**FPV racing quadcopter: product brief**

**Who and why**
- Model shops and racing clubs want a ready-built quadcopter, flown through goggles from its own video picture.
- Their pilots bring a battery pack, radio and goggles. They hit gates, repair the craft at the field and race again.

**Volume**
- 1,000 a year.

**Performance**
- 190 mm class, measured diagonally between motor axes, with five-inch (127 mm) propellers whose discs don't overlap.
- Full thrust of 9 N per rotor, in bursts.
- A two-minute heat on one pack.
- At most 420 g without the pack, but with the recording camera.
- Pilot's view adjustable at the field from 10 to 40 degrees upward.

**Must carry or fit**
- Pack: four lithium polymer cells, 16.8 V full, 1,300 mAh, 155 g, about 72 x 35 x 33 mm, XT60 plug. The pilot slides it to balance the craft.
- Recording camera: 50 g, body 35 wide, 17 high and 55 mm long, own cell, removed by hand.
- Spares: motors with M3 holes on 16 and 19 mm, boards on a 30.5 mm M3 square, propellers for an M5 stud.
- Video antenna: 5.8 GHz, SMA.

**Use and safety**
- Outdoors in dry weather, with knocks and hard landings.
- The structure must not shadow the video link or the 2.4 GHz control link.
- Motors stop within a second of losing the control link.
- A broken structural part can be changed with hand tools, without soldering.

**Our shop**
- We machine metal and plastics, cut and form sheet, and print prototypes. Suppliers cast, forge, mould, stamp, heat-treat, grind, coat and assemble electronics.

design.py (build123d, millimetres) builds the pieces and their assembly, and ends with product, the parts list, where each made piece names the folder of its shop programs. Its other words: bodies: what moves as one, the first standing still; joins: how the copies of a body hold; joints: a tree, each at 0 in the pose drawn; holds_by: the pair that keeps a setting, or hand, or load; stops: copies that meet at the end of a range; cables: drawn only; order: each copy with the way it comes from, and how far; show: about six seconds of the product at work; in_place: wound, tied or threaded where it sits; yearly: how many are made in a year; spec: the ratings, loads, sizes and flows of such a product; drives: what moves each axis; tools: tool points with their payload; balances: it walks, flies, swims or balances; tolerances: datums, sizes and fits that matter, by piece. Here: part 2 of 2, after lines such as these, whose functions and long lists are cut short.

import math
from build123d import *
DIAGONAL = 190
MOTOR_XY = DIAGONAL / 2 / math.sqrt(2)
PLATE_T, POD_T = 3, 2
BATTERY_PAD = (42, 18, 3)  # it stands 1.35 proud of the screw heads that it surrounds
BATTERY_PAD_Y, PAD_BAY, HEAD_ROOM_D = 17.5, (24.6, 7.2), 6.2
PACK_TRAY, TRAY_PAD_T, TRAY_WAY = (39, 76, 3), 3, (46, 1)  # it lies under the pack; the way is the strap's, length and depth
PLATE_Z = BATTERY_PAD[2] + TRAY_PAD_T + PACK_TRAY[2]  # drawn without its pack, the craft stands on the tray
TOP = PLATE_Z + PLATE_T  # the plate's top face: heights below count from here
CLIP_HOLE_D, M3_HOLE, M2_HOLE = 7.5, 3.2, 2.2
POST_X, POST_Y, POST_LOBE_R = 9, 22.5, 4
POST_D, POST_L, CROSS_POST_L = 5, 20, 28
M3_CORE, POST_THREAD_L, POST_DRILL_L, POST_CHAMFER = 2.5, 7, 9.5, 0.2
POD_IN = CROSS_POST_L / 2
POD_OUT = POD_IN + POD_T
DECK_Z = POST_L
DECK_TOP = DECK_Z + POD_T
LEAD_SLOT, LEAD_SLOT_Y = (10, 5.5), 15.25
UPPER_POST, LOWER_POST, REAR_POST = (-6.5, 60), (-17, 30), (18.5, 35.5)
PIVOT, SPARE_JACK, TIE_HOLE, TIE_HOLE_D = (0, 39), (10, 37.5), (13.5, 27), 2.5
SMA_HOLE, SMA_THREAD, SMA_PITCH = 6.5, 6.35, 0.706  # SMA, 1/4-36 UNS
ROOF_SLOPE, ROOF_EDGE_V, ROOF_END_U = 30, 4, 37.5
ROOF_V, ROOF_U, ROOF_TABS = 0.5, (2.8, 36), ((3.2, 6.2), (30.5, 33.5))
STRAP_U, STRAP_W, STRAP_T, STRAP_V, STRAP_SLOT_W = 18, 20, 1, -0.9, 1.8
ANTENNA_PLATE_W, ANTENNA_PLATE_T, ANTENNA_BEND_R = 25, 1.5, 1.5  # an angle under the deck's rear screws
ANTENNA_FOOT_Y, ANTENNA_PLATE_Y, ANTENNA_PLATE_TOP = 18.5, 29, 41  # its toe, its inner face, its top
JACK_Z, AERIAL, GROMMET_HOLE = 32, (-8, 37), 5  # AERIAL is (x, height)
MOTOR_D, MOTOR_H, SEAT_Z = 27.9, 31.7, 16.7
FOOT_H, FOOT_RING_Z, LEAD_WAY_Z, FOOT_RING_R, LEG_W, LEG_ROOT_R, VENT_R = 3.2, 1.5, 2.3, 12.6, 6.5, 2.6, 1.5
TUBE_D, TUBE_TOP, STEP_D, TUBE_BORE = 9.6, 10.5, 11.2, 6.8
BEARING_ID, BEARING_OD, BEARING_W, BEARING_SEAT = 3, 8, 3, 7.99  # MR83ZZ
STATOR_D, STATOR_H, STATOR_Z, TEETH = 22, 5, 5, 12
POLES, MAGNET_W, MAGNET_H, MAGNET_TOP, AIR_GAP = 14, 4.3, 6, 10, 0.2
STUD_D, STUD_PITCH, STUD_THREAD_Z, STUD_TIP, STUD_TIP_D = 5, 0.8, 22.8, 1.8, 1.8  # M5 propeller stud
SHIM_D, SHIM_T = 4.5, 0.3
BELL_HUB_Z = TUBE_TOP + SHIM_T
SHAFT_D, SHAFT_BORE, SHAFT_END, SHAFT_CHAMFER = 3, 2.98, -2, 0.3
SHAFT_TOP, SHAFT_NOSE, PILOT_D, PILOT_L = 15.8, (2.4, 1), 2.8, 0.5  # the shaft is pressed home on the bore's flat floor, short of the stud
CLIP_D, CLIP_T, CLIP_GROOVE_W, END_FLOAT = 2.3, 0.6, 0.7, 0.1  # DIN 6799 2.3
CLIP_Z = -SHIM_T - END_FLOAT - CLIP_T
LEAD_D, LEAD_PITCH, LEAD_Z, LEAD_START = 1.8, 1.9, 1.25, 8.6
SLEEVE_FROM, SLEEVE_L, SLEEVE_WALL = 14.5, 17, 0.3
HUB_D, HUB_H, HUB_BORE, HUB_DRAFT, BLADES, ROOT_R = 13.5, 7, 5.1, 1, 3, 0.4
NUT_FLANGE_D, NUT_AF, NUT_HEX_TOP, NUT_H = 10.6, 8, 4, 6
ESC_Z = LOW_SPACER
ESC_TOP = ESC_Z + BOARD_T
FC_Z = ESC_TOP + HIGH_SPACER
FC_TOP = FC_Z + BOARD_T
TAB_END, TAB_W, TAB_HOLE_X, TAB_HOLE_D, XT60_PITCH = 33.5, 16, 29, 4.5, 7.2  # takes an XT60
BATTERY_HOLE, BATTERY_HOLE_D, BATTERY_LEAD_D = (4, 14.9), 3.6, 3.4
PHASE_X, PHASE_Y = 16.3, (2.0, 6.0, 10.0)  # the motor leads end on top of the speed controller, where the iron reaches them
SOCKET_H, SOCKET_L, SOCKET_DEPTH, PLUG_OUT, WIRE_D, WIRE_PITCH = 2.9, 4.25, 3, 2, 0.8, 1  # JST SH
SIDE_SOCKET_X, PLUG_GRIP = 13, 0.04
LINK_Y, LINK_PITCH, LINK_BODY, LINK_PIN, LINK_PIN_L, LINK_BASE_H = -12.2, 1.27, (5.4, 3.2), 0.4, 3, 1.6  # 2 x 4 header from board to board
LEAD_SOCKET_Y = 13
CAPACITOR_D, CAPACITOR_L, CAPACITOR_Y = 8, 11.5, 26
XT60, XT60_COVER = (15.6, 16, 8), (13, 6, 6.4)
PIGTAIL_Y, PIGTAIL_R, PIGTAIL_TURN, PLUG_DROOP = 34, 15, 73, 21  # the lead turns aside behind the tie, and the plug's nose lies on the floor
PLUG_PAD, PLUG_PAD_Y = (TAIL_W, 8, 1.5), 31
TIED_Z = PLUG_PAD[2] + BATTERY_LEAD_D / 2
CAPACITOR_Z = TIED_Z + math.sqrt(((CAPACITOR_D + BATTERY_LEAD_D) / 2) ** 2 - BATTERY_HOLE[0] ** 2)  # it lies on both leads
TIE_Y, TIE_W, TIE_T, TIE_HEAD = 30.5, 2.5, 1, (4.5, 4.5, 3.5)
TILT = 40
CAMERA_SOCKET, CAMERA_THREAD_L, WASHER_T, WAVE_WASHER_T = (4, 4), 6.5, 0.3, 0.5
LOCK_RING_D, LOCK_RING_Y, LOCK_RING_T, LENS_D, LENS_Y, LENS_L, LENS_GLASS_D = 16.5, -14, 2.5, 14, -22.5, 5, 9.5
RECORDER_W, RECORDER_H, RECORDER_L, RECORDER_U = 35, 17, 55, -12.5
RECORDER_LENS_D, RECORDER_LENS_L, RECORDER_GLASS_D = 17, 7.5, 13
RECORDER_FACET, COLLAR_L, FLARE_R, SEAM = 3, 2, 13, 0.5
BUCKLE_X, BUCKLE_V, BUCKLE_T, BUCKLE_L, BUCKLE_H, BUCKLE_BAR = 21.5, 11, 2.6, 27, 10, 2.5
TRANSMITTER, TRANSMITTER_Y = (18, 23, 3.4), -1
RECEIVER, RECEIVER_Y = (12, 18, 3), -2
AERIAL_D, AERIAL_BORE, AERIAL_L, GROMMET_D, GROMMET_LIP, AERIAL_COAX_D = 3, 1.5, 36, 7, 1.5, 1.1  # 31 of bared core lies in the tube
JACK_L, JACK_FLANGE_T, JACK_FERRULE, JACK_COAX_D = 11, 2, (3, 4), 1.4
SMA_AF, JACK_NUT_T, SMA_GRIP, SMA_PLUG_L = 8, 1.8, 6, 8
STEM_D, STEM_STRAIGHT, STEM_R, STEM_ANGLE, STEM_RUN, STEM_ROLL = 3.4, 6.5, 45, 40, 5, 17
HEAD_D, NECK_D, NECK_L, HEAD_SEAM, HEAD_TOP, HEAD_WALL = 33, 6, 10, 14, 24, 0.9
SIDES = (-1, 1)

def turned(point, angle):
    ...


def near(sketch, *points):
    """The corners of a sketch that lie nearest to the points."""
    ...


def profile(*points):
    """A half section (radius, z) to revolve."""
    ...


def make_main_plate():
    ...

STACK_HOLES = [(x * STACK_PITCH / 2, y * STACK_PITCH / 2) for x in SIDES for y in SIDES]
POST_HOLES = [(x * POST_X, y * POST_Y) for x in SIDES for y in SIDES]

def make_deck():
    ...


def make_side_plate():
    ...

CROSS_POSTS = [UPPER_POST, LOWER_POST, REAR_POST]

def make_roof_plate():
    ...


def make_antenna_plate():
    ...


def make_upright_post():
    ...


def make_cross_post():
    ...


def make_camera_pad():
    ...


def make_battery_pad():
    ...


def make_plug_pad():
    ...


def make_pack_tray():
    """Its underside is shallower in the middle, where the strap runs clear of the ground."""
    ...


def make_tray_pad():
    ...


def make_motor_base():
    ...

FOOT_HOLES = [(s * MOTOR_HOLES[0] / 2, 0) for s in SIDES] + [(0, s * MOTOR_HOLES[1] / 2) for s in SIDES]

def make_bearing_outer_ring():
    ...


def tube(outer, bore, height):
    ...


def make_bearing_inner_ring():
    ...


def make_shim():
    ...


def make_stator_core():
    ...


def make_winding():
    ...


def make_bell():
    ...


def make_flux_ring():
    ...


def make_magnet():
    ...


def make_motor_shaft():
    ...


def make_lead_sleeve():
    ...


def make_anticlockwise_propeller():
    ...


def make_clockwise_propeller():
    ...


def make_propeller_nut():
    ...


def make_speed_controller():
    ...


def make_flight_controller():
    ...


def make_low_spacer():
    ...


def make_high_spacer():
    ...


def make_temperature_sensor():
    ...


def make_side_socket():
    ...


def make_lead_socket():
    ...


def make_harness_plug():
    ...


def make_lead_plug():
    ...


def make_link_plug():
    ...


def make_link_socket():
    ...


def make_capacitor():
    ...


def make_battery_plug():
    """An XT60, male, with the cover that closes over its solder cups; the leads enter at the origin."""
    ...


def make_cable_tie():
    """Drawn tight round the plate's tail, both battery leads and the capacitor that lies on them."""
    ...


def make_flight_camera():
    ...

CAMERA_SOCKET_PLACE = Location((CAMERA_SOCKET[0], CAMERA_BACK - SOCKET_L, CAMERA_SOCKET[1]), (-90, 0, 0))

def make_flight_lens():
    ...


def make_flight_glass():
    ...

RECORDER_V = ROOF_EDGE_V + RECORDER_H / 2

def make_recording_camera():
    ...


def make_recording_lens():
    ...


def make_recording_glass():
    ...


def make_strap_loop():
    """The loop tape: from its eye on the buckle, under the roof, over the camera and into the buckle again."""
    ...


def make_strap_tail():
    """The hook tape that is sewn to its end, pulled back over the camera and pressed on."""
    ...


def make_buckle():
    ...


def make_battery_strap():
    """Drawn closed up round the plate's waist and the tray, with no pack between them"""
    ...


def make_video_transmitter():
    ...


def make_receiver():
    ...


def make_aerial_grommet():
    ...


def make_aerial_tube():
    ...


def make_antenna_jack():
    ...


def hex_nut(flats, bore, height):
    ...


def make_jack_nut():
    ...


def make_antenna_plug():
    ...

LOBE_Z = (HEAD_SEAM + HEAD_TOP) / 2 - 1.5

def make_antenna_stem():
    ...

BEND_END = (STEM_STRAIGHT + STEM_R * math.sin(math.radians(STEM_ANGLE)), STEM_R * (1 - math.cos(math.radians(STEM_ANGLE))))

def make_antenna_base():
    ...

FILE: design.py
def make_antenna_cap():
    r, shoulder = HEAD_D / 2, HEAD_D / 2 - 2
    with BuildPart() as cap:
        with BuildSketch(Plane.XZ) as section:
            Polygon((r - HEAD_WALL, HEAD_SEAM), (r - 0.4, HEAD_SEAM), (r, HEAD_SEAM + 0.4), (shoulder, HEAD_TOP - 0.8), (0, HEAD_TOP), (0, HEAD_TOP - HEAD_WALL),
                    (shoulder - HEAD_WALL, HEAD_TOP - 0.8 - HEAD_WALL), align=None)
            outer, inner = near(section, (shoulder, HEAD_TOP - 0.8), (shoulder - HEAD_WALL, HEAD_TOP - 0.8 - HEAD_WALL))
            fillet(outer, 4)
            fillet(near(section, (inner.X, inner.Y)), 4 - HEAD_WALL)
        revolve(axis=Axis.Z)
    return cap.part


def make_antenna_lobes():  # a cloverleaf of three wire loops
    with BuildPart() as lobes:
        for angle in range(0, 360, 120):
            with BuildSketch(Plane.XY.rotated((25, 0, 0)).rotated((0, 0, angle))):
                Circle(12)
                Polygon((0, 0), turned((24, 0), -48), turned((24, 0), 48), align=None, mode=Mode.INTERSECT)
                offset(amount=-0.8, kind=Kind.INTERSECTION, mode=Mode.SUBTRACT)
            extrude(amount=0.4, both=True)
        Cylinder(STEM_D / 2 + 0.6, 3)
        Cylinder(STEM_D / 2, 3, align=(Align.CENTER, Align.CENTER, Align.MAX), mode=Mode.SUBTRACT)
    return lobes.part


# ================= Standard fasteners
def make_button_screw(length):
    with BuildPart() as screw:  # ISO 7380 M3
        with BuildSketch(Plane.XZ):
            with BuildLine():
                Polyline((1.3, 1.65), (0, 1.65), (0, -length), (1.15, -length), (1.5, 0.35 - length), (1.5, 0), (2.85, 0), (2.85, 0.25))
                RadiusArc((1.3, 1.65), (2.85, 0.25), 3)
            make_face()
        revolve(axis=Axis.Z)
        with BuildSketch(Plane.XY.offset(1.65)):
            RegularPolygon(1, 6, major_radius=False)
        extrude(amount=-1.1, mode=Mode.SUBTRACT)
    return screw.part


def make_camera_screw():
    with BuildPart() as screw:  # ISO 7045 M2 x 8
        revolve(profile((0, -8), (0.75, -8), (1, -7.75), (1, 0), (2, 0), (2, 0.7), (1.7, 1.25), (1.2, 1.6), (0, 1.6)), Axis.Z)
        with BuildSketch(Plane.XY.offset(1.6)):
            Rectangle(2, 0.5)
            Rectangle(0.5, 2)
        extrude(amount=-1, mode=Mode.SUBTRACT)
    return screw.part


def make_camera_washer():
    return tube(5, M2_HOLE, WASHER_T)  # ISO 7089 M2


def make_wave_washer():
    return tube(5, M2_HOLE, WAVE_WASHER_T)  # DIN 137 M2, drawn flat


def make_stack_nut():
    with BuildPart() as nut:  # ISO 10511 M3
        add(hex_nut(5.5, 3, 2.4))
        revolve(profile((1.5, 2.4), (2.6, 2.4), (2.6, 3.6), (2.2, 4), (1.5, 4)), Axis.Z)
    return nut.part


def make_shaft_clip():
    with BuildPart() as clip:  # DIN 6799 2.3
        with BuildSketch():
            Circle(3)
            Circle(CLIP_D / 2, mode=Mode.SUBTRACT)
            Polygon((0, -0.95), (3, -1.6), (3, 1.6), (0, 0.95), align=None, mode=Mode.SUBTRACT)
        extrude(amount=CLIP_T)
    return clip.part


# ================= Places
def at(x, y, height, turn=(0, 0, 0)):
    return Location((x, y, TOP + height), turn)


# Motors in the flight controller's order: name, side (x, y), turn that points the leads inward, hand, angle of the first blade.
# Diagonal propellers have the same hand, as the craft needs to fly.
ROTORS = [("rear right", (-1, 1), 270, -1, 75), ("front right", (-1, -1), 0, 1, 55), ("rear left", (1, 1), 180, 1, 105), ("front left", (1, -1), 90, -1, 4)]
MOTORS = [at(x * MOTOR_XY, y * MOTOR_XY, 0, (0, 0, turn)) for _, (x, y), turn, _, _ in ROTORS]
SPUN = [at(x * MOTOR_XY, y * MOTOR_XY, 0, (0, 0, blade)) for _, (x, y), _, _, blade in ROTORS]
BEARINGS = [motor * Pos(0, 0, z) for motor in MOTORS for z in (0, TUBE_TOP - BEARING_W)]
UNDER = Pos(0, 0, -PLATE_T) * Rot(180, 0, 0)
ROOF = at(0, *UPPER_POST, (-ROOF_SLOPE, 0, 0))
CAMERA = at(0, *PIVOT, (-TILT, 0, 0))
FORWARD, BACKWARD = (90, 0, 0), (-90, 0, 0)  # turns that point a piece's z that way
STEM = at(0, ANTENNA_PLATE_Y + JACK_L, JACK_Z, (0, STEM_ROLL, 0))
HEAD = STEM * Location((0, *BEND_END), (STEM_ANGLE - 90, 0, 0)) * Pos(0, 0, STEM_RUN)
JACK = at(0, ANTENNA_PLATE_Y, JACK_Z, BACKWARD)
GROMMET = at(AERIAL[0], ANTENNA_PLATE_Y, AERIAL[1], BACKWARD)
LEAD_SOCKET = at(0, LEAD_SOCKET_Y, FC_TOP + SOCKET_H / 2, BACKWARD)
PLUG_Z = (XT60_COVER[1] + XT60[1]) * math.sin(math.radians(PLUG_DROOP)) + XT60[2] / 2 * math.cos(math.radians(PLUG_DROOP)) - TOP
BATTERY_PLUG = at(PIGTAIL_R, PIGTAIL_Y, PLUG_Z, (0, 0, -PIGTAIL_TURN)) * Location((-PIGTAIL_R, 0, 0), (-PLUG_DROOP, 0, 0))

if __name__ == "__main__":
    side_plate, upright_post, cross_post = make_side_plate(), make_upright_post(), make_cross_post()
    base, core, winding, bell, ring, magnet, shaft = make_motor_base(), make_stator_core(), make_winding(), make_bell(), make_flux_ring(), make_magnet(), make_motor_shaft()
    outer_ring, inner_ring, shim, clip, sleeve = make_bearing_outer_ring(), make_bearing_inner_ring(), make_shim(), make_shaft_clip(), make_lead_sleeve()
    clockwise, anticlockwise, propeller_nut = make_clockwise_propeller(), make_anticlockwise_propeller(), make_propeller_nut()
    short_screw, post_screw, stack_screw = make_button_screw(6), make_button_screw(8), make_button_screw(20)
    camera_screw, camera_washer, stack_nut, battery_pad = make_camera_screw(), make_camera_washer(), make_stack_nut(), make_battery_pad()
    low_spacer, high_spacer, wave_washer, side_socket = make_low_spacer(), make_high_spacer(), make_wave_washer(), make_side_socket()
    assembly = Compound(children=[
        at(0, 0, -PLATE_T) * make_main_plate(),  # Main plate-1
        *[Rot(0, 0, turn) * Pos(0, BATTERY_PAD_Y, PLATE_Z - BATTERY_PAD[2]) * battery_pad for turn in (180, 0)],  # Battery pad
        at(0, 0, -PLATE_T) * make_battery_strap(),  # Battery strap-1
        at(0, 0, -TOP) * make_pack_tray(),  # Pack tray-1
        at(0, 0, PACK_TRAY[2] - TOP) * make_tray_pad(),  # Tray pad-1
        *[motor * base for motor in MOTORS],  # Motor base
        *[place * outer_ring for place in BEARINGS],  # Bearing outer ring
        *[place * inner_ring for place in BEARINGS],  # Bearing inner ring
        *[motor * core for motor in MOTORS],  # Stator core
        *[motor * winding for motor in MOTORS],  # Winding
        *[motor * Rot(0, 0, 45) * sleeve for motor in MOTORS],  # Lead sleeve
        *[rotor * bell for rotor in SPUN],  # Bell
        *[rotor * ring for rotor in SPUN],  # Flux ring
        *[rotor * Rot(0, 0, k * 360 / POLES) * magnet for rotor in SPUN for k in range(POLES)],  # Magnet
        *[rotor * shaft for rotor in SPUN],  # Motor shaft
        *[rotor * Pos(0, 0, z) * shim for rotor in SPUN for z in (-SHIM_T, TUBE_TOP)],  # Shim
        *[rotor * Pos(0, 0, CLIP_Z) * clip for rotor in SPUN],  # Shaft clip
        *[motor * Pos(x, y) * UNDER * short_screw for motor in MOTORS for x, y in FOOT_HOLES],  # Motor screw
        *[SPUN[k] * Pos(0, 0, SEAT_Z) * clockwise for k in (0, 3)],  # Clockwise propeller
        *[SPUN[k] * Pos(0, 0, SEAT_Z) * anticlockwise for k in (1, 2)],  # Anticlockwise propeller
        *[rotor * Pos(0, 0, SEAT_Z + HUB_H) * propeller_nut for rotor in SPUN],  # Propeller nut
        *[at(x, y, 0) * UNDER * stack_screw for x, y in STACK_HOLES],  # Stack screw
        *[at(x, y, 0) * low_spacer for x, y in STACK_HOLES],  # Low spacer
        at(0, 0, ESC_Z) * make_speed_controller(),  # Speed controller-1
        at(0, 0, ESC_TOP) * make_temperature_sensor(),  # Temperature sensor-1
        *[at(x, y, ESC_TOP) * high_spacer for x, y in STACK_HOLES],  # High spacer
        at(0, 0, FC_Z) * make_flight_controller(),  # Flight controller-1
        *[at(x, y, FC_TOP) * stack_nut for x, y in STACK_HOLES],  # Stack nut
        *[at(s * SIDE_SOCKET_X, 0, FC_TOP + SOCKET_H / 2, (0, s * 90, 90)) * side_socket for s in SIDES],  # Side socket
        at(0, LINK_Y, ESC_TOP) * make_link_plug(),  # Link plug-1
        at(0, LINK_Y, ESC_TOP + LINK_BASE_H) * make_link_socket(),  # Link socket-1
        LEAD_SOCKET * make_lead_socket(),  # Lead socket-1
        LEAD_SOCKET * make_harness_plug(),  # Harness plug-1
        CAMERA * CAMERA_SOCKET_PLACE * make_lead_plug(),  # Lead plug-1
        at(0, CAPACITOR_Y, CAPACITOR_Z) * make_capacitor(),  # Capacitor-1
        at(0, PLUG_PAD_Y, 0) * make_plug_pad(),  # Plug pad-1
        BATTERY_PLUG * make_battery_plug(),  # Battery plug-1
        at(0, TIE_Y, 0) * make_cable_tie(),  # Cable tie-1
        *[at(x, y, 0) * upright_post for x, y in POST_HOLES],  # Upright post
        *[at(x, y, 0) * UNDER * post_screw for x, y in POST_HOLES],  # Post screw
        at(0, 0, DECK_Z) * make_deck(),  # Deck-1
        *[at(x, y, DECK_TOP + (ANTENNA_PLATE_T if y > 0 else 0)) * post_screw for x, y in POST_HOLES],  # Deck screw
        *[at(x, 0, 0, (0, 90, 90)) * side_plate for x in (-POD_OUT, POD_IN)],  # Side plate
        *[at(-POD_IN, y, z, (0, 90, 0)) * cross_post for y, z in CROSS_POSTS],  # Cross post
        *[at(s * POD_OUT, y, z, (0, s * 90, 0)) * short_screw for s in SIDES for y, z in CROSS_POSTS],  # Pod screw
        ROOF * Pos(0, 0, ROOF_V) * make_roof_plate(),  # Roof plate-1
        ROOF * Pos(0, STRAP_U, ROOF_V + POD_T) * make_camera_pad(),  # Camera pad-1
        at(0, 0, DECK_TOP) * make_antenna_plate(),  # Antenna plate-1
        CAMERA * make_flight_camera(),  # Flight camera-1
        CAMERA * make_flight_lens(),  # Flight lens-1
        CAMERA * Location((0, LENS_Y + 1.5, 0), FORWARD) * make_flight_glass(),  # Flight glass-1
        *[at(s * POD_OUT, *PIVOT, (0, s * 90, 0)) * camera_washer for s in SIDES],  # Camera washer
        *[at(s * (POD_OUT + WASHER_T), *PIVOT, (0, s * 90, 0)) * wave_washer for s in SIDES],  # Wave washer
        *[at(s * (POD_OUT + WASHER_T + WAVE_WASHER_T), *PIVOT, (0, s * 90, 0)) * camera_screw for s in SIDES],  # Camera screw
        ROOF * make_recording_camera(),  # Recording camera-1
        ROOF * Location((0, RECORDER_U - COLLAR_L, RECORDER_V), FORWARD) * make_recording_lens(),  # Recording lens-1
        ROOF * Location((0, RECORDER_U - RECORDER_LENS_L + 1.5, RECORDER_V), FORWARD) * make_recording_glass(),  # Recording glass-1
        ROOF * Pos(0, STRAP_U) * make_strap_loop(),  # Strap loop-1
        ROOF * Pos(0, STRAP_U) * make_strap_tail(),  # Strap tail-1
        ROOF * Pos(BUCKLE_X, STRAP_U, BUCKLE_V) * make_buckle(),  # Buckle-1
        at(0, TRANSMITTER_Y, DECK_TOP) * make_video_transmitter(),  # Video transmitter-1
        JACK * make_antenna_jack(),  # Antenna jack-1
        JACK * Pos(0, 0, ANTENNA_PLATE_T) * make_jack_nut(),  # Jack nut-1
        at(0, RECEIVER_Y, DECK_Z - RECEIVER[2]) * make_receiver(),  # Receiver-1
        GROMMET * make_aerial_grommet(),  # Aerial grommet-1
        GROMMET * Pos(0, 0, -GROMMET_LIP) * make_aerial_tube(),  # Aerial tube-1
        JACK * Pos(0, 0, JACK_L - SMA_GRIP) * make_antenna_plug(),  # Antenna plug-1
        STEM * make_antenna_stem(),  # Antenna stem-1
        HEAD * make_antenna_base(),  # Antenna base-1
        HEAD * Pos(0, 0, LOBE_Z) * make_antenna_lobes(),  # Antenna lobes-1
        HEAD * make_antenna_cap(),  # Antenna cap-1
    ])


# ================= Wiring
def point(place, *where):
    return list((place * Pos(*where)).position)


def way(place, *direction):
    return list((place * Pos(*direction)).position - place.position)


def through(place, where, direction, body="frame"):
    return [body, point(place, *where), way(place, *direction)]


FRAME = at(0, 0, 0)


def motor_lead(x, y, k):
    """Lead k (-1 toward the craft's side, 1 toward its middle line) of the motor on that corner, to its pad on the speed controller."""
    def along(radius, across, height, lean=0):
        px, py = turned((radius, across), 45)
        dx, dy = turned((-1, lean), 45)
        return ["frame", [x * px, y * py, TOP + height], [x * dx, y * dy, 0]]
    reach, across, on_pad = DIAGONAL / 2, k * LEAD_PITCH, ESC_TOP + LEAD_D / 2
    return {"d": LEAD_D, "finish": "black rubber", "through": [
        along(reach - LEAD_START - 0.5, across, LEAD_Z), along(reach - SLEEVE_FROM - SLEEVE_L - 1, across, LEAD_Z),
        along(44, across - 1.5, on_pad, -0.15), along(28, across * 1.2 - 6.3, on_pad, -0.3),
        ["frame", [x * PHASE_X, y * PHASE_Y[k + 1], TOP + on_pad], [-x, -y, 0]]]}


def battery_lead(side, colour):
    """It lies flat on its pad, drops to the tie on the tail, and runs on free into the plug's cover."""
    on_pad = ESC_TOP + BATTERY_LEAD_D / 2
    rows = (BATTERY_HOLE[1], on_pad, 0), (POST_Y - 5.2, on_pad, 0), (POST_Y, (on_pad + TIED_Z) / 2, -28), (POST_Y + 5.2, TIED_Z, 0), (PIGTAIL_Y, TIED_Z, 0)
    return wire(colour, *lengthwise(side * BATTERY_HOLE[0], *rows),
                *[through(BATTERY_PLUG, (side * XT60_PITCH / 2, y, 0), (0, 1, 0)) for y in (0, XT60_COVER[1])], d=BATTERY_LEAD_D)


PLUG_END = SOCKET_L + PLUG_OUT
CORES = ((-1, "red rubber"), (0, "black rubber"), (1, "yellow rubber"))


def wire(colour, *points, d=WIRE_D):
    return {"d": d, "finish": colour, "through": list(points)}


def lengthwise(x, *rows):
    """Points at one x, each (y, height, the wire's heading there in degrees from +y toward +z)."""
    return [through(FRAME, (x, y, z), (0, *turned((1, 0), heading))) for y, z, heading in rows]


RECEIVER_END, RECEIVER_Z = RECEIVER_Y + RECEIVER[1] / 2, DECK_Z - RECEIVER[2] / 2
TRANSMITTER_END, TRANSMITTER_Z = TRANSMITTER_Y + TRANSMITTER[1] / 2, DECK_TOP + TRANSMITTER[2] / 2
HARNESS_Z, LOOP_Y = FC_TOP + SOCKET_H / 2, 23
# The harness leaves its plug in a loop between the rear posts, which is its slack for plugging in with the deck screwed down.
LOOP = [(LEAD_SOCKET_Y + PLUG_END, HARNESS_Z, 0), (LOOP_Y, HARNESS_Z, 0), (LOOP_Y + (RECEIVER_Z - HARNESS_Z) / 2, (RECEIVER_Z + HARNESS_Z) / 2, 90), (LOOP_Y, RECEIVER_Z, 180)]
TO_RECEIVER = [(RECEIVER_END, RECEIVER_Z, 180)]
TO_TRANSMITTER = [(LEAD_SLOT_Y + 4, RECEIVER_Z, 180), (LEAD_SLOT_Y, DECK_Z + POD_T / 2, 120), (TRANSMITTER_END, TRANSMITTER_Z, 180)]
HARNESS = [wire(f"{colour} rubber", *lengthwise((k - 2.5) * WIRE_PITCH, *LOOP, *(TO_RECEIVER if k < 4 else TO_TRANSMITTER)))
           for k, colour in enumerate(("white", "yellow", "red", "black", "black", "red"))]
# The camera's lead leaves the transmitter in a bow, which is its slack for the whole tilt.
CAMERA_WIRES = [wire(colour, *lengthwise(CAMERA_SOCKET[0] + 1 + k * WIRE_PITCH, (TRANSMITTER_END, TRANSMITTER_Z, 0), (13, TRANSMITTER_Z, 0), (17, 28, 100)),
                     through(CAMERA * CAMERA_SOCKET_PLACE, (k * WIRE_PITCH, 0, PLUG_END), (0, 0, -1), "camera")) for k, colour in CORES]
JACK_COAX = wire("black rubber", *lengthwise(0, (TRANSMITTER_END, TRANSMITTER_Z, 0), (ANTENNA_PLATE_Y - JACK_FLANGE_T - JACK_FERRULE[1], JACK_Z, 0)), d=JACK_COAX_D)
AERIAL_COAX = wire("grey rubber", *lengthwise(-3.8, (RECEIVER_END, RECEIVER_Z, 0), (11, RECEIVER_Z, 0), (LEAD_SLOT_Y + 0.2, DECK_Z + POD_T / 2, 62)),
                   *lengthwise(AERIAL[0], (POST_Y + 0.4, AERIAL[1] - 3, 65)), *[through(GROMMET, (0, 0, z - GROMMET_LIP), (0, 0, 1)) for z in (0, AERIAL_L - 2)], d=AERIAL_COAX_D)


# ================= The product
def copies(name, *numbers):
    return [f"{name}-{n}" for n in numbers]


def run(name, count, motor=1):
    """That motor's share of the copies of a piece, count to a motor."""
    return copies(name, *range((motor - 1) * count + 1, motor * count + 1))


def made(name, material, finish, **more):
    return {name: {"folder": name.lower().replace(" ", "_"), "material": material, "finish": finish, **more}}


def bought(name, sold_as, finish, material, grams, **more):
    return {name: {"bought": sold_as, "finish": finish, "material": material, "grams": grams, **more}}


def thread(male, d, pitch, start, end):
    return {"male": male, "d": d, "pitch": pitch, "from": list(start), "to": list(end)}


def post_threads(length):
    return [thread(False, 3, 0.5, (0, 0, 0), (0, 0, POST_THREAD_L)), thread(False, 3, 0.5, (0, 0, length), (0, 0, length - POST_THREAD_L))]


def put(names, direction, travel):
    return {"put": names if isinstance(names, list) else [names], "from": list(direction), "travel": travel}


UP, DOWN, LEFT, RIGHT, FRONT, REAR = (0, 0, 1), (0, 0, -1), (1, 0, 0), (-1, 0, 0), (0, -1, 0), (0, 1, 0)
ROOF_UP = way(ROOF, *UP)
FOUR = (1, 2, 3, 4)
PROPELLERS = ["Clockwise propeller-1", "Anticlockwise propeller-1", "Anticlockwise propeller-2", "Clockwise propeller-2"]


def motor_steps(m):
    """One motor, built aside. The finished rotor is balanced to G6.3 with dabs of putty inside the bell"""
    lower, upper = 2 * m - 1, 2 * m
    return {"group": f"motor {m}", "steps": [
        {"put": [f"Motor base-{m}"]},
        put([f"Bearing outer ring-{upper}", f"Bearing inner ring-{upper}"], UP, 8),
        put([f"Stator core-{m}", f"Winding-{m}"], UP, 15),
        {"group": f"rotor {m}", "steps": [{"put": [f"Bell-{m}"]}, put(f"Flux ring-{m}", DOWN, 10), put(run("Magnet", POLES, m), DOWN, 10),
                                          put(f"Motor shaft-{m}", DOWN, 25), put(f"Shim-{upper}", DOWN, 18)]},
        # A tube anvil backs the upper inner ring through the empty lower seat while the shaft goes in.
        put(f"@rotor {m}", UP, 20),
        # The lower bearing follows, under a sleeve that bears on both its rings, with the base and the bell's stud backed.
        put([f"Bearing outer ring-{lower}", f"Bearing inner ring-{lower}"], DOWN, 8),
        put(f"Shim-{lower}", DOWN, 5), put(f"Shaft clip-{m}", way(SPUN[m - 1], *RIGHT), 20)]}


def stop_tilt(post, radius):
    """The tilt, above or below a cross post's direction from the pivot, at which a lens part of that radius meets it."""
    dy, dz = PIVOT[0] - post[0], post[1] - PIVOT[1]
    return math.degrees(math.atan2(dz, dy) - math.copysign(math.asin((radius + POST_D / 2) / math.hypot(dy, dz)), dz))


TILT_RANGE = [round(stop_tilt(LOWER_POST, LOCK_RING_D / 2) - TILT + 0.1, 1), round(stop_tilt(UPPER_POST, LENS_D / 2) - TILT - 0.1, 1)]
CARBON, CARBON_LOOK = "phenolic laminate", "#26272b plastic"
RED = "#c4202e anodised"
BEARING, STATOR = "ball bearing MR83ZZ 3x8x3", "wound brushless motor stator 2205, 12 slots, 2300 KV, 16.8 V 25 A"
FLIGHT_CAMERA, RECORDER = "FPV camera 25 x 25, 5 V 0.4 W, M12 lens", "HD recording camera with its own protected cell"
STRAP, VTX, ANTENNA = "hook-and-loop strap 20 wide with buckle", "video transmitter 5.8 GHz 200 mW, 7-24 V 2 W, 5 V out for a camera", "mushroom antenna 5.8 GHz with SMA plug"

product = {
    "name": "FPV racing quadcopter, 190 mm braced X frame",
    "yearly": 1000,
    "pieces": {
        **made("Main plate", CARBON, CARBON_LOOK), **made("Deck", CARBON, CARBON_LOOK), **made("Side plate", CARBON, CARBON_LOOK),
        **made("Roof plate", CARBON, CARBON_LOOK), **made("Antenna plate", "aluminium 5052-H32", "#1b1b1e anodised"),
        **made("Upright post", "aluminium 6061-T6", RED, threads=post_threads(POST_L)),
        **made("Cross post", "aluminium 6061-T6", RED, threads=post_threads(CROSS_POST_L)),
        **made("Camera pad", "foam", "black foam"), **made("Battery pad", "rubber", "black rubber"), **made("Plug pad", "rubber", "black rubber"),
        **made("Pack tray", "PC", "black plastic"), **made("Tray pad", "foam", "black foam"),
        **made("Motor base", "aluminium 6061-T6", RED, threads=[thread(False, 3, 0.5, (x, y, 0), (x, y, FOOT_H)) for x, y in FOOT_HOLES]),
        **made("Bell", "aluminium 7075-T6", "#1b1b1e anodised", threads=[thread(True, STUD_D, STUD_PITCH, (0, 0, STUD_THREAD_Z), (0, 0, MOTOR_H))]),
        **made("Flux ring", "mild steel S235", "blackened steel"), **made("Motor shaft", "stainless steel 420", "stainless steel"),
        **made("Clockwise propeller", "PC", "#ffa526 plastic"), **made("Anticlockwise propeller", "PC", "#ffa526 plastic"),
        **made("Speed controller", "FR4", "black plastic"), **made("Flight controller", "FR4", "black plastic"),
        **bought("Bearing outer ring", BEARING, "steel", "steel", 0.55), **bought("Bearing inner ring", BEARING, "steel", "steel", 0.15),
        **bought("Stator core", STATOR, "#4f6b4a paint", "electrical steel", 6), **bought("Winding", STATOR, "copper", "copper", 4.5),
        **bought("Magnet", "arc magnet N52 4.3 x 6 x 1.5", "nickel", "neodymium", 0.29),
        **bought("Shim", "brass shim washer 3 x 4.5 x 0.3", "brass", "brass", 0.02), "Shaft clip": {"bought": "DIN6799 2.3"},
        **bought("Lead sleeve", "heat-shrink sleeve 6 x 17", "black rubber", "rubber", 0.1),
        **bought("Propeller nut", "aluminium flanged nylon-insert lock nut M5", RED, "aluminium", 0.6, threads=[thread(False, STUD_D, STUD_PITCH, (0, 0, 0), (0, 0, NUT_H))]),
        **{name: {"bought": f"ISO7380 M3x{length}", "finish": "blackened steel"} for name, length in (("Motor screw", 6), ("Deck screw", 8), ("Pod screw", 6), ("Post screw", 8), ("Stack screw", 20))},
        "Camera screw": {"bought": "ISO7045 M2x8", "finish": "blackened steel"}, "Camera washer": {"bought": "ISO7089 M2", "finish": "blackened steel"},
        "Wave washer": {"bought": "DIN137 M2", "finish": "blackened steel"},
        "Stack nut": {"bought": "ISO10511 M3", "finish": "blackened steel"},
        **bought("Low spacer", "nylon spacer 3.2 x 5 x 2.5", "black plastic", "PA6", 0.03), **bought("High spacer", "nylon spacer 3.2 x 5 x 6", "black plastic", "PA6", 0.08),
        **bought("Temperature sensor", "NTC thermistor 10 k, 0603, glass-coated", "black plastic", "glass", 0.01),
        **bought("Side socket", "JST SH socket, 8 ways", "#f2eedd plastic", "PA6", 0.15),
        **bought("Link plug", "pin header 2 x 4, 1.27 pitch, surface mount", "black plastic", "PA6", 0.08),
        **bought("Link socket", "header socket 2 x 4, 1.27 pitch, surface mount", "black plastic", "PA6", 0.12),
        **bought("Lead socket", "JST SH socket, 6 ways", "#f2eedd plastic", "PA6", 0.12), **bought("Harness plug", "JST SH plug, 6 ways", "white plastic", "PA6", 0.08),
        **bought("Lead plug", "JST SH plug, 3 ways", "white plastic", "PA6", 0.05),
        **bought("Capacitor", "polymer capacitor 470 uF 25 V, 8 x 11.5, sleeved legs", "black plastic", "aluminium", 1),
        **bought("Battery plug", "XT60 battery plug 60 A with insulating cover", "black plastic", "PA6", 4),
        **bought("Cable tie", "nylon cable tie 2.5 x 100, cut short", "black plastic", "PA6", 0.2, flexible=True),
        **bought("Battery strap", "hook-and-loop battery strap 15 wide", "black fabric", "fabric", 3),
        **bought("Flight camera", FLIGHT_CAMERA, "#111114 plastic", "ABS", 8, threads=[thread(False, 2, 0.4, (s * POD_IN, 0, 0), (s * (POD_IN - CAMERA_THREAD_L), 0, 0)) for s in SIDES]),
        **bought("Flight lens", FLIGHT_CAMERA, "#2c2e35 plastic", "ABS", 3.5), **bought("Flight glass", FLIGHT_CAMERA, "#232a48 plastic", "glass", 0.5),
        **bought("Recording camera", RECORDER, "#d9dbe2 paint", "ABS", 45), **bought("Recording lens", RECORDER, "#1d1e22 plastic", "aluminium", 4),
        **bought("Recording glass", RECORDER, "#0e1028 plastic", "glass", 1),
        **bought("Strap loop", STRAP, "#b81f33 fabric", "fabric", 2), **bought("Strap tail", STRAP, "#2e3036 fabric", "fabric", 1.3), **bought("Buckle", STRAP, "black plastic", "acetal (POM)", 0.6),
        **bought("Video transmitter", VTX, "black plastic", "FR4", 4.5),
        **bought("Antenna jack", "SMA bulkhead jack on a coaxial pigtail", "gold", "brass", 2.8, threads=[thread(True, SMA_THREAD, SMA_PITCH, (0, 0, 0), (0, 0, JACK_L))]),
        **bought("Jack nut", "SMA panel nut 1/4-36", "gold", "brass", 0.4, threads=[thread(False, SMA_THREAD, SMA_PITCH, (0, 0, 0), (0, 0, JACK_NUT_T))]),
        **bought("Receiver", "radio receiver 2.4 GHz with telemetry and a coaxial aerial, 5 V 0.3 W", "black plastic", "FR4", 1.6),
        **bought("Aerial grommet", "rubber grommet 3 x 5 x 7 for 1.5 sheet", "black rubber", "rubber", 0.15),
        **bought("Aerial tube", "nylon aerial tube 3 x 36 with a closed end", "black plastic", "PA6", 0.2),
        **bought("Antenna plug", ANTENNA, "gold", "brass", 2.5, threads=[thread(False, SMA_THREAD, SMA_PITCH, (0, 0, 0), (0, 0, SMA_GRIP))]),
        **bought("Antenna stem", ANTENNA, "#ee3c3c plastic", "copper", 3.5), **bought("Antenna lobes", ANTENNA, "copper", "copper", 0.9),
        **bought("Antenna base", ANTENNA, "#aab2ba plastic", "ABS", 1.6), **bought("Antenna cap", ANTENNA, "#aab2ba plastic", "ABS", 1.6),
    },
    "bodies": {
        "frame": ["Main plate-1"],
        **{f"{ROTORS[m - 1][0]} rotor": [*[f"{name}-{m}" for name in ("Bell", "Flux ring", "Motor shaft", "Shaft clip", "Propeller nut")], PROPELLERS[m - 1],
                                         *run("Magnet", POLES, m), *run("Shim", 2, m), *run("Bearing inner ring", 2, m)] for m in FOUR},
        "camera": ["Flight camera-1", "Flight lens-1", "Flight glass-1", "Lead plug-1", *run("Camera screw", 2)],
    },
    # Motor, post, deck and pod screws and the jack's nut are set with medium threadlocker, which is not drawn
    # The pod screws draw both side plates tight against the deck's four lands and the roof's edges.
    "joins": [
        *[[ring, f"Motor base-{m}", "press"] for m in FOUR for ring in run("Bearing outer ring", 2, m)],
        *[[f"Stator core-{m}", f"Motor base-{m}", "glue"] for m in FOUR],
        *[[f"Motor shaft-{m}", f"Bell-{m}", "press"] for m in FOUR],
        *[[ring, f"Motor shaft-{m}", "press"] for m in FOUR for ring in run("Bearing inner ring", 2, m)],  # a push fit that a thumb undoes once the clip is off
        *[[f"Flux ring-{m}", f"Bell-{m}", "press"] for m in FOUR],  # with retaining compound
        *[[magnet, f"{part}-{m}", "glue"] for m in FOUR for magnet in run("Magnet", POLES, m) for part in ("Flux ring", "Bell")],
        *[[f"Shaft clip-{m}", f"Motor shaft-{m}", "snap"] for m in FOUR],
        *[[pad_copy, "Main plate-1", "glue"] for pad_copy in (*run("Battery pad", 2), "Plug pad-1")], ["Camera pad-1", "Roof plate-1", "glue"], ["Tray pad-1", "Pack tray-1", "glue"],  # self-adhesive
        ["Aerial grommet-1", "Antenna plate-1", "snap"], ["Aerial tube-1", "Aerial grommet-1", "glue"],
        ["Video transmitter-1", "Deck-1", "glue"], ["Receiver-1", "Deck-1", "glue"],  # double-sided tape that peels off
        *[["Strap loop-1", part, "tie"] for part in ("Recording camera-1", *run("Side plate", 2))],  # pulled tight through the buckle and closed by its hooks
        *[["Cable tie-1", part, "tie"] for part in ("Main plate-1", "Capacitor-1")],
        ["Battery strap-1", "Main plate-1", "tie"], ["Pack tray-1", "Battery strap-1", "glue"],  # the tray with double-sided tape that peels off
        *[[f"{camera} glass-1", f"{camera} lens-1", "glue"] for camera in ("Flight", "Recording")],
        *[[f"{camera} lens-1", f"{camera} camera-1", "glue"] for camera in ("Flight", "Recording")],  # screwed in, M12 x 0.5, and locked at its focus
        *[[part, "Speed controller-1", "solder"] for part in ("Capacitor-1", "Link plug-1", "Temperature sensor-1")],
        *[[part, "Flight controller-1", "solder"] for part in (*run("Side socket", 2), "Link socket-1", "Lead socket-1")],
        ["Link plug-1", "Link socket-1", "press"], ["Harness plug-1", "Lead socket-1", "press"], ["Lead plug-1", "Flight camera-1", "press"],  # friction locks that pull apart
    ],
    # The press fit on the shaft is all that holds the bell against the thrust.
    "tolerances": {"Bell": {"features": [{"at": [0, 0, (BELL_HUB_Z + SHAFT_TOP) / 2], "d": SHAFT_BORE, "size": "H6"}]}},

    "joints": [
        *[{"name": name, "type": "hinge", "on": "frame", "moves": f"{name} rotor", "at": point(motor, 0, 0, STATOR_Z), "axis": [0, 0, hand]}
          for (name, _, _, hand, _), motor in zip(ROTORS, MOTORS)],
        {"name": "camera tilt", "type": "hinge", "on": "frame", "moves": "camera", "at": point(CAMERA, 0, 0, 0), "axis": [-1, 0, 0], "range": TILT_RANGE,
         "holds_by": ["Flight camera-1", "Side plate-2"]},  # set with both screws eased; each then draws a boss of the camera against its side plate
    ],
    "stops": [{"joint": "camera tilt", "at": angle, "between": ["Flight lens-1", post_copy]} for angle, post_copy in zip(TILT_RANGE, ("Cross post-2", "Cross post-1"))],
    "drives": [{"joint": ROTORS[m - 1][0], "by": [f"Stator core-{m}", f"Flux ring-{m}"], "rated": 0.06, "peak": 0.1, "speed": 24000 * 6} for m in FOUR],
    "tools": [{"on": "Main plate-1", "at": [0, 0, 0], "payload_kg": 0.155}],  # the flight pack, 4S 1,300 mAh, which the pilot straps on and slides to balance; left off
    "balances": True,
    # Supply rails
    #   VBAT, 14.8 V (16.8 V full), 60 A steady, 100 A in bursts: 4S pack -> Battery plug -> two 14 AWG leads -> speed controller J2, with the 470 uF capacitor
    #     and an 18 V suppressor across it and a 0.25 milliohm shunt in its return.
    #   10 V, 15 mA: regulator on the speed controller, for its four gate drivers. 3.3 V, 25 mA: a second one, for its four processors and the shunt's amplifier.
    #   5 V, 1 A: step-down converter on the flight controller, fed with VBAT through the link header.
    #   4.5 V, 150 mA: from the 5 V rail or the USB socket, each through a diode, for the 3.3 V regulator of processor and gyroscope. USB feeds nothing else.
    # Loads
    #   Each motor: its own three-phase bridge, gate driver and processor on the speed controller, through three 20 AWG leads. Rotor position comes from back-EMF; braking is electric.
    #   Link header: VBAT, two grounds, throttle signals 1 to 4, and the pack's current at 25 mV/A.
    #   Harness: 5 V, ground and serial both ways to the receiver; VBAT and ground through the deck to the video transmitter.
    #   Flight camera: 5 V, ground and video on a three-core lead from the transmitter. The recording camera runs on its own cell.
    # Limits: the flight controller caps each motor's mean voltage at 12.5 V (25 A, 23,000 rpm), and eases the throttle when the shunt reads 100 A, or over 60 A for ten seconds.
    #   The speed controller's four processors read one thermistor, and ease all motors alike when the board is too hot; that limit is to be found by test.
    # Low pack: its voltage and the charge used go to the pilot's radio by telemetry, and the flight controller's buzzer sounds at 14 V.
    # Stop: the pilot's arming switch, or loss of the radio link, ends the throttle signals and all bridges turn off; pulling the battery plug isolates the craft.
    # A racer has no fuse, switch or propeller guard.
    "cables": [*[motor_lead(x, y, k) for _, (x, y), _, _, _ in ROTORS for k in (-1, 0, 1)], battery_lead(-1, "black rubber"), battery_lead(1, "red rubber"),
               *HARNESS, *CAMERA_WIRES, JACK_COAX, AERIAL_COAX],
    "order": [
        {"put": ["Main plate-1"]}, put(run("Battery pad", 2), DOWN, 10), put("Plug pad-1", UP, 10),
        *[step for m in FOUR for step in (motor_steps(m), put(f"@motor {m}", UP, 20), put(run("Motor screw", 4, m), DOWN, 12))],
        *[put(f"Lead sleeve-{m}", way(MOTORS[m - 1], 1, 1, 0), 20) for m in FOUR],
        put(run("Stack screw", 4), DOWN, 25), put(run("Low spacer", 4), UP, 20),
        {"group": "speed controller", "steps": [{"put": ["Speed controller-1"]}, put("Link plug-1", UP, 10), put("Temperature sensor-1", UP, 10), put("Capacitor-1", UP, 15)]},
        # With the board seated, the motor leads are cut to length; they and the battery leads are soldered from above.
        put("@speed controller", UP, 25), put("Battery plug-1", UP, 20), {"put": ["Cable tie-1"], "in_place": "tied"}, put(run("High spacer", 4), UP, 15),
        {"group": "flight controller", "steps": [{"put": ["Flight controller-1"]}, put([*run("Side socket", 2), "Lead socket-1"], UP, 10), put("Link socket-1", DOWN, 10)]},
        put("@flight controller", UP, 15), put(run("Stack nut", 4), UP, 10),
        put(run("Upright post", 4), UP, 25), put(run("Post screw", 4), DOWN, 12),
        {"group": "deck", "steps": [{"put": ["Deck-1"]}, put("Receiver-1", DOWN, 10), put("Video transmitter-1", UP, 10)]},
        {"group": "antenna mount", "steps": [{"put": ["Antenna plate-1"]}, put("Antenna jack-1", FRONT, 15), put("Jack nut-1", REAR, 15),
                                             put("Aerial grommet-1", REAR, 8), put("Aerial tube-1", REAR, 8)]},
        put("@deck", UP, 20), put("@antenna mount", UP, 15), put(run("Deck screw", 4), UP, 12),
        # With the deck screwed down, the pigtail is snapped on the transmitter, the aerial is pushed into its tube, and the harness is plugged in from behind.
        {"put": ["Harness plug-1"], "path": [[0, SOCKET_DEPTH + 0.5, 0], [0, 12, 3]]},
        {"group": "right side", "steps": [{"put": ["Side plate-1"]}, put(run("Cross post", 3), LEFT, 10), put(copies("Pod screw", 1, 2, 3), RIGHT, 12),
                                          {"group": "roof", "steps": [{"put": ["Roof plate-1"]}, put("Camera pad-1", ROOF_UP, 10)]}, put("@roof", LEFT, 10),
                                          put(["Flight camera-1", "Flight lens-1", "Flight glass-1"], LEFT, 35),
                                          put("Camera washer-1", RIGHT, 5), put("Wave washer-1", RIGHT, 5), put("Camera screw-1", RIGHT, 12)]},
        # The camera is plugged in through the open left side.
        put("@right side", RIGHT, 45), put("Lead plug-1", way(CAMERA, *REAR), 6), put("Side plate-2", LEFT, 15), put(copies("Pod screw", 4, 5, 6), LEFT, 12),
        put("Camera washer-2", LEFT, 5), put("Wave washer-2", LEFT, 5), put("Camera screw-2", LEFT, 12),
        put(["Antenna plug-1", "Antenna stem-1", "Antenna base-1", "Antenna lobes-1", "Antenna cap-1"], REAR, 15),
        put(["Recording camera-1", "Recording lens-1", "Recording glass-1"], ROOF_UP, 25),
        put("Buckle-1", LEFT, 10), {"put": ["Strap loop-1", "Strap tail-1"], "in_place": "threaded"},
        put(PROPELLERS, UP, 20), put(run("Propeller nut", 4), UP, 12),
        {"group": "tray", "steps": [{"put": ["Pack tray-1"]}, put("Tray pad-1", UP, 10)]}, put("@tray", DOWN, 20),
        {"put": ["Battery strap-1"], "in_place": "threaded"},
    ],
    "show": [
        {"move": {"camera tilt": TILT_RANGE[0] + 4}, "seconds": 0.8}, {"move": {"camera tilt": 0}, "seconds": 0.8},
        {"move": {name: 360 for name, *_ in ROTORS}, "seconds": 1.4},
        {"move": {name: 3600 for name, *_ in ROTORS}, "seconds": 3, "steady": True},
    ],
    "spec": {
        "grams": 380,  # 330 g without the pack, and the 50 g recording camera: an estimate
        "volts": 16.8,
        "mates": [["Main plate-1", "holes 30.5"]],
        "loads": [{"on": name, "newtons": 9, "way": [0, 0, 1]} for name in run("Motor base", 4)],  # full thrust
    },
}
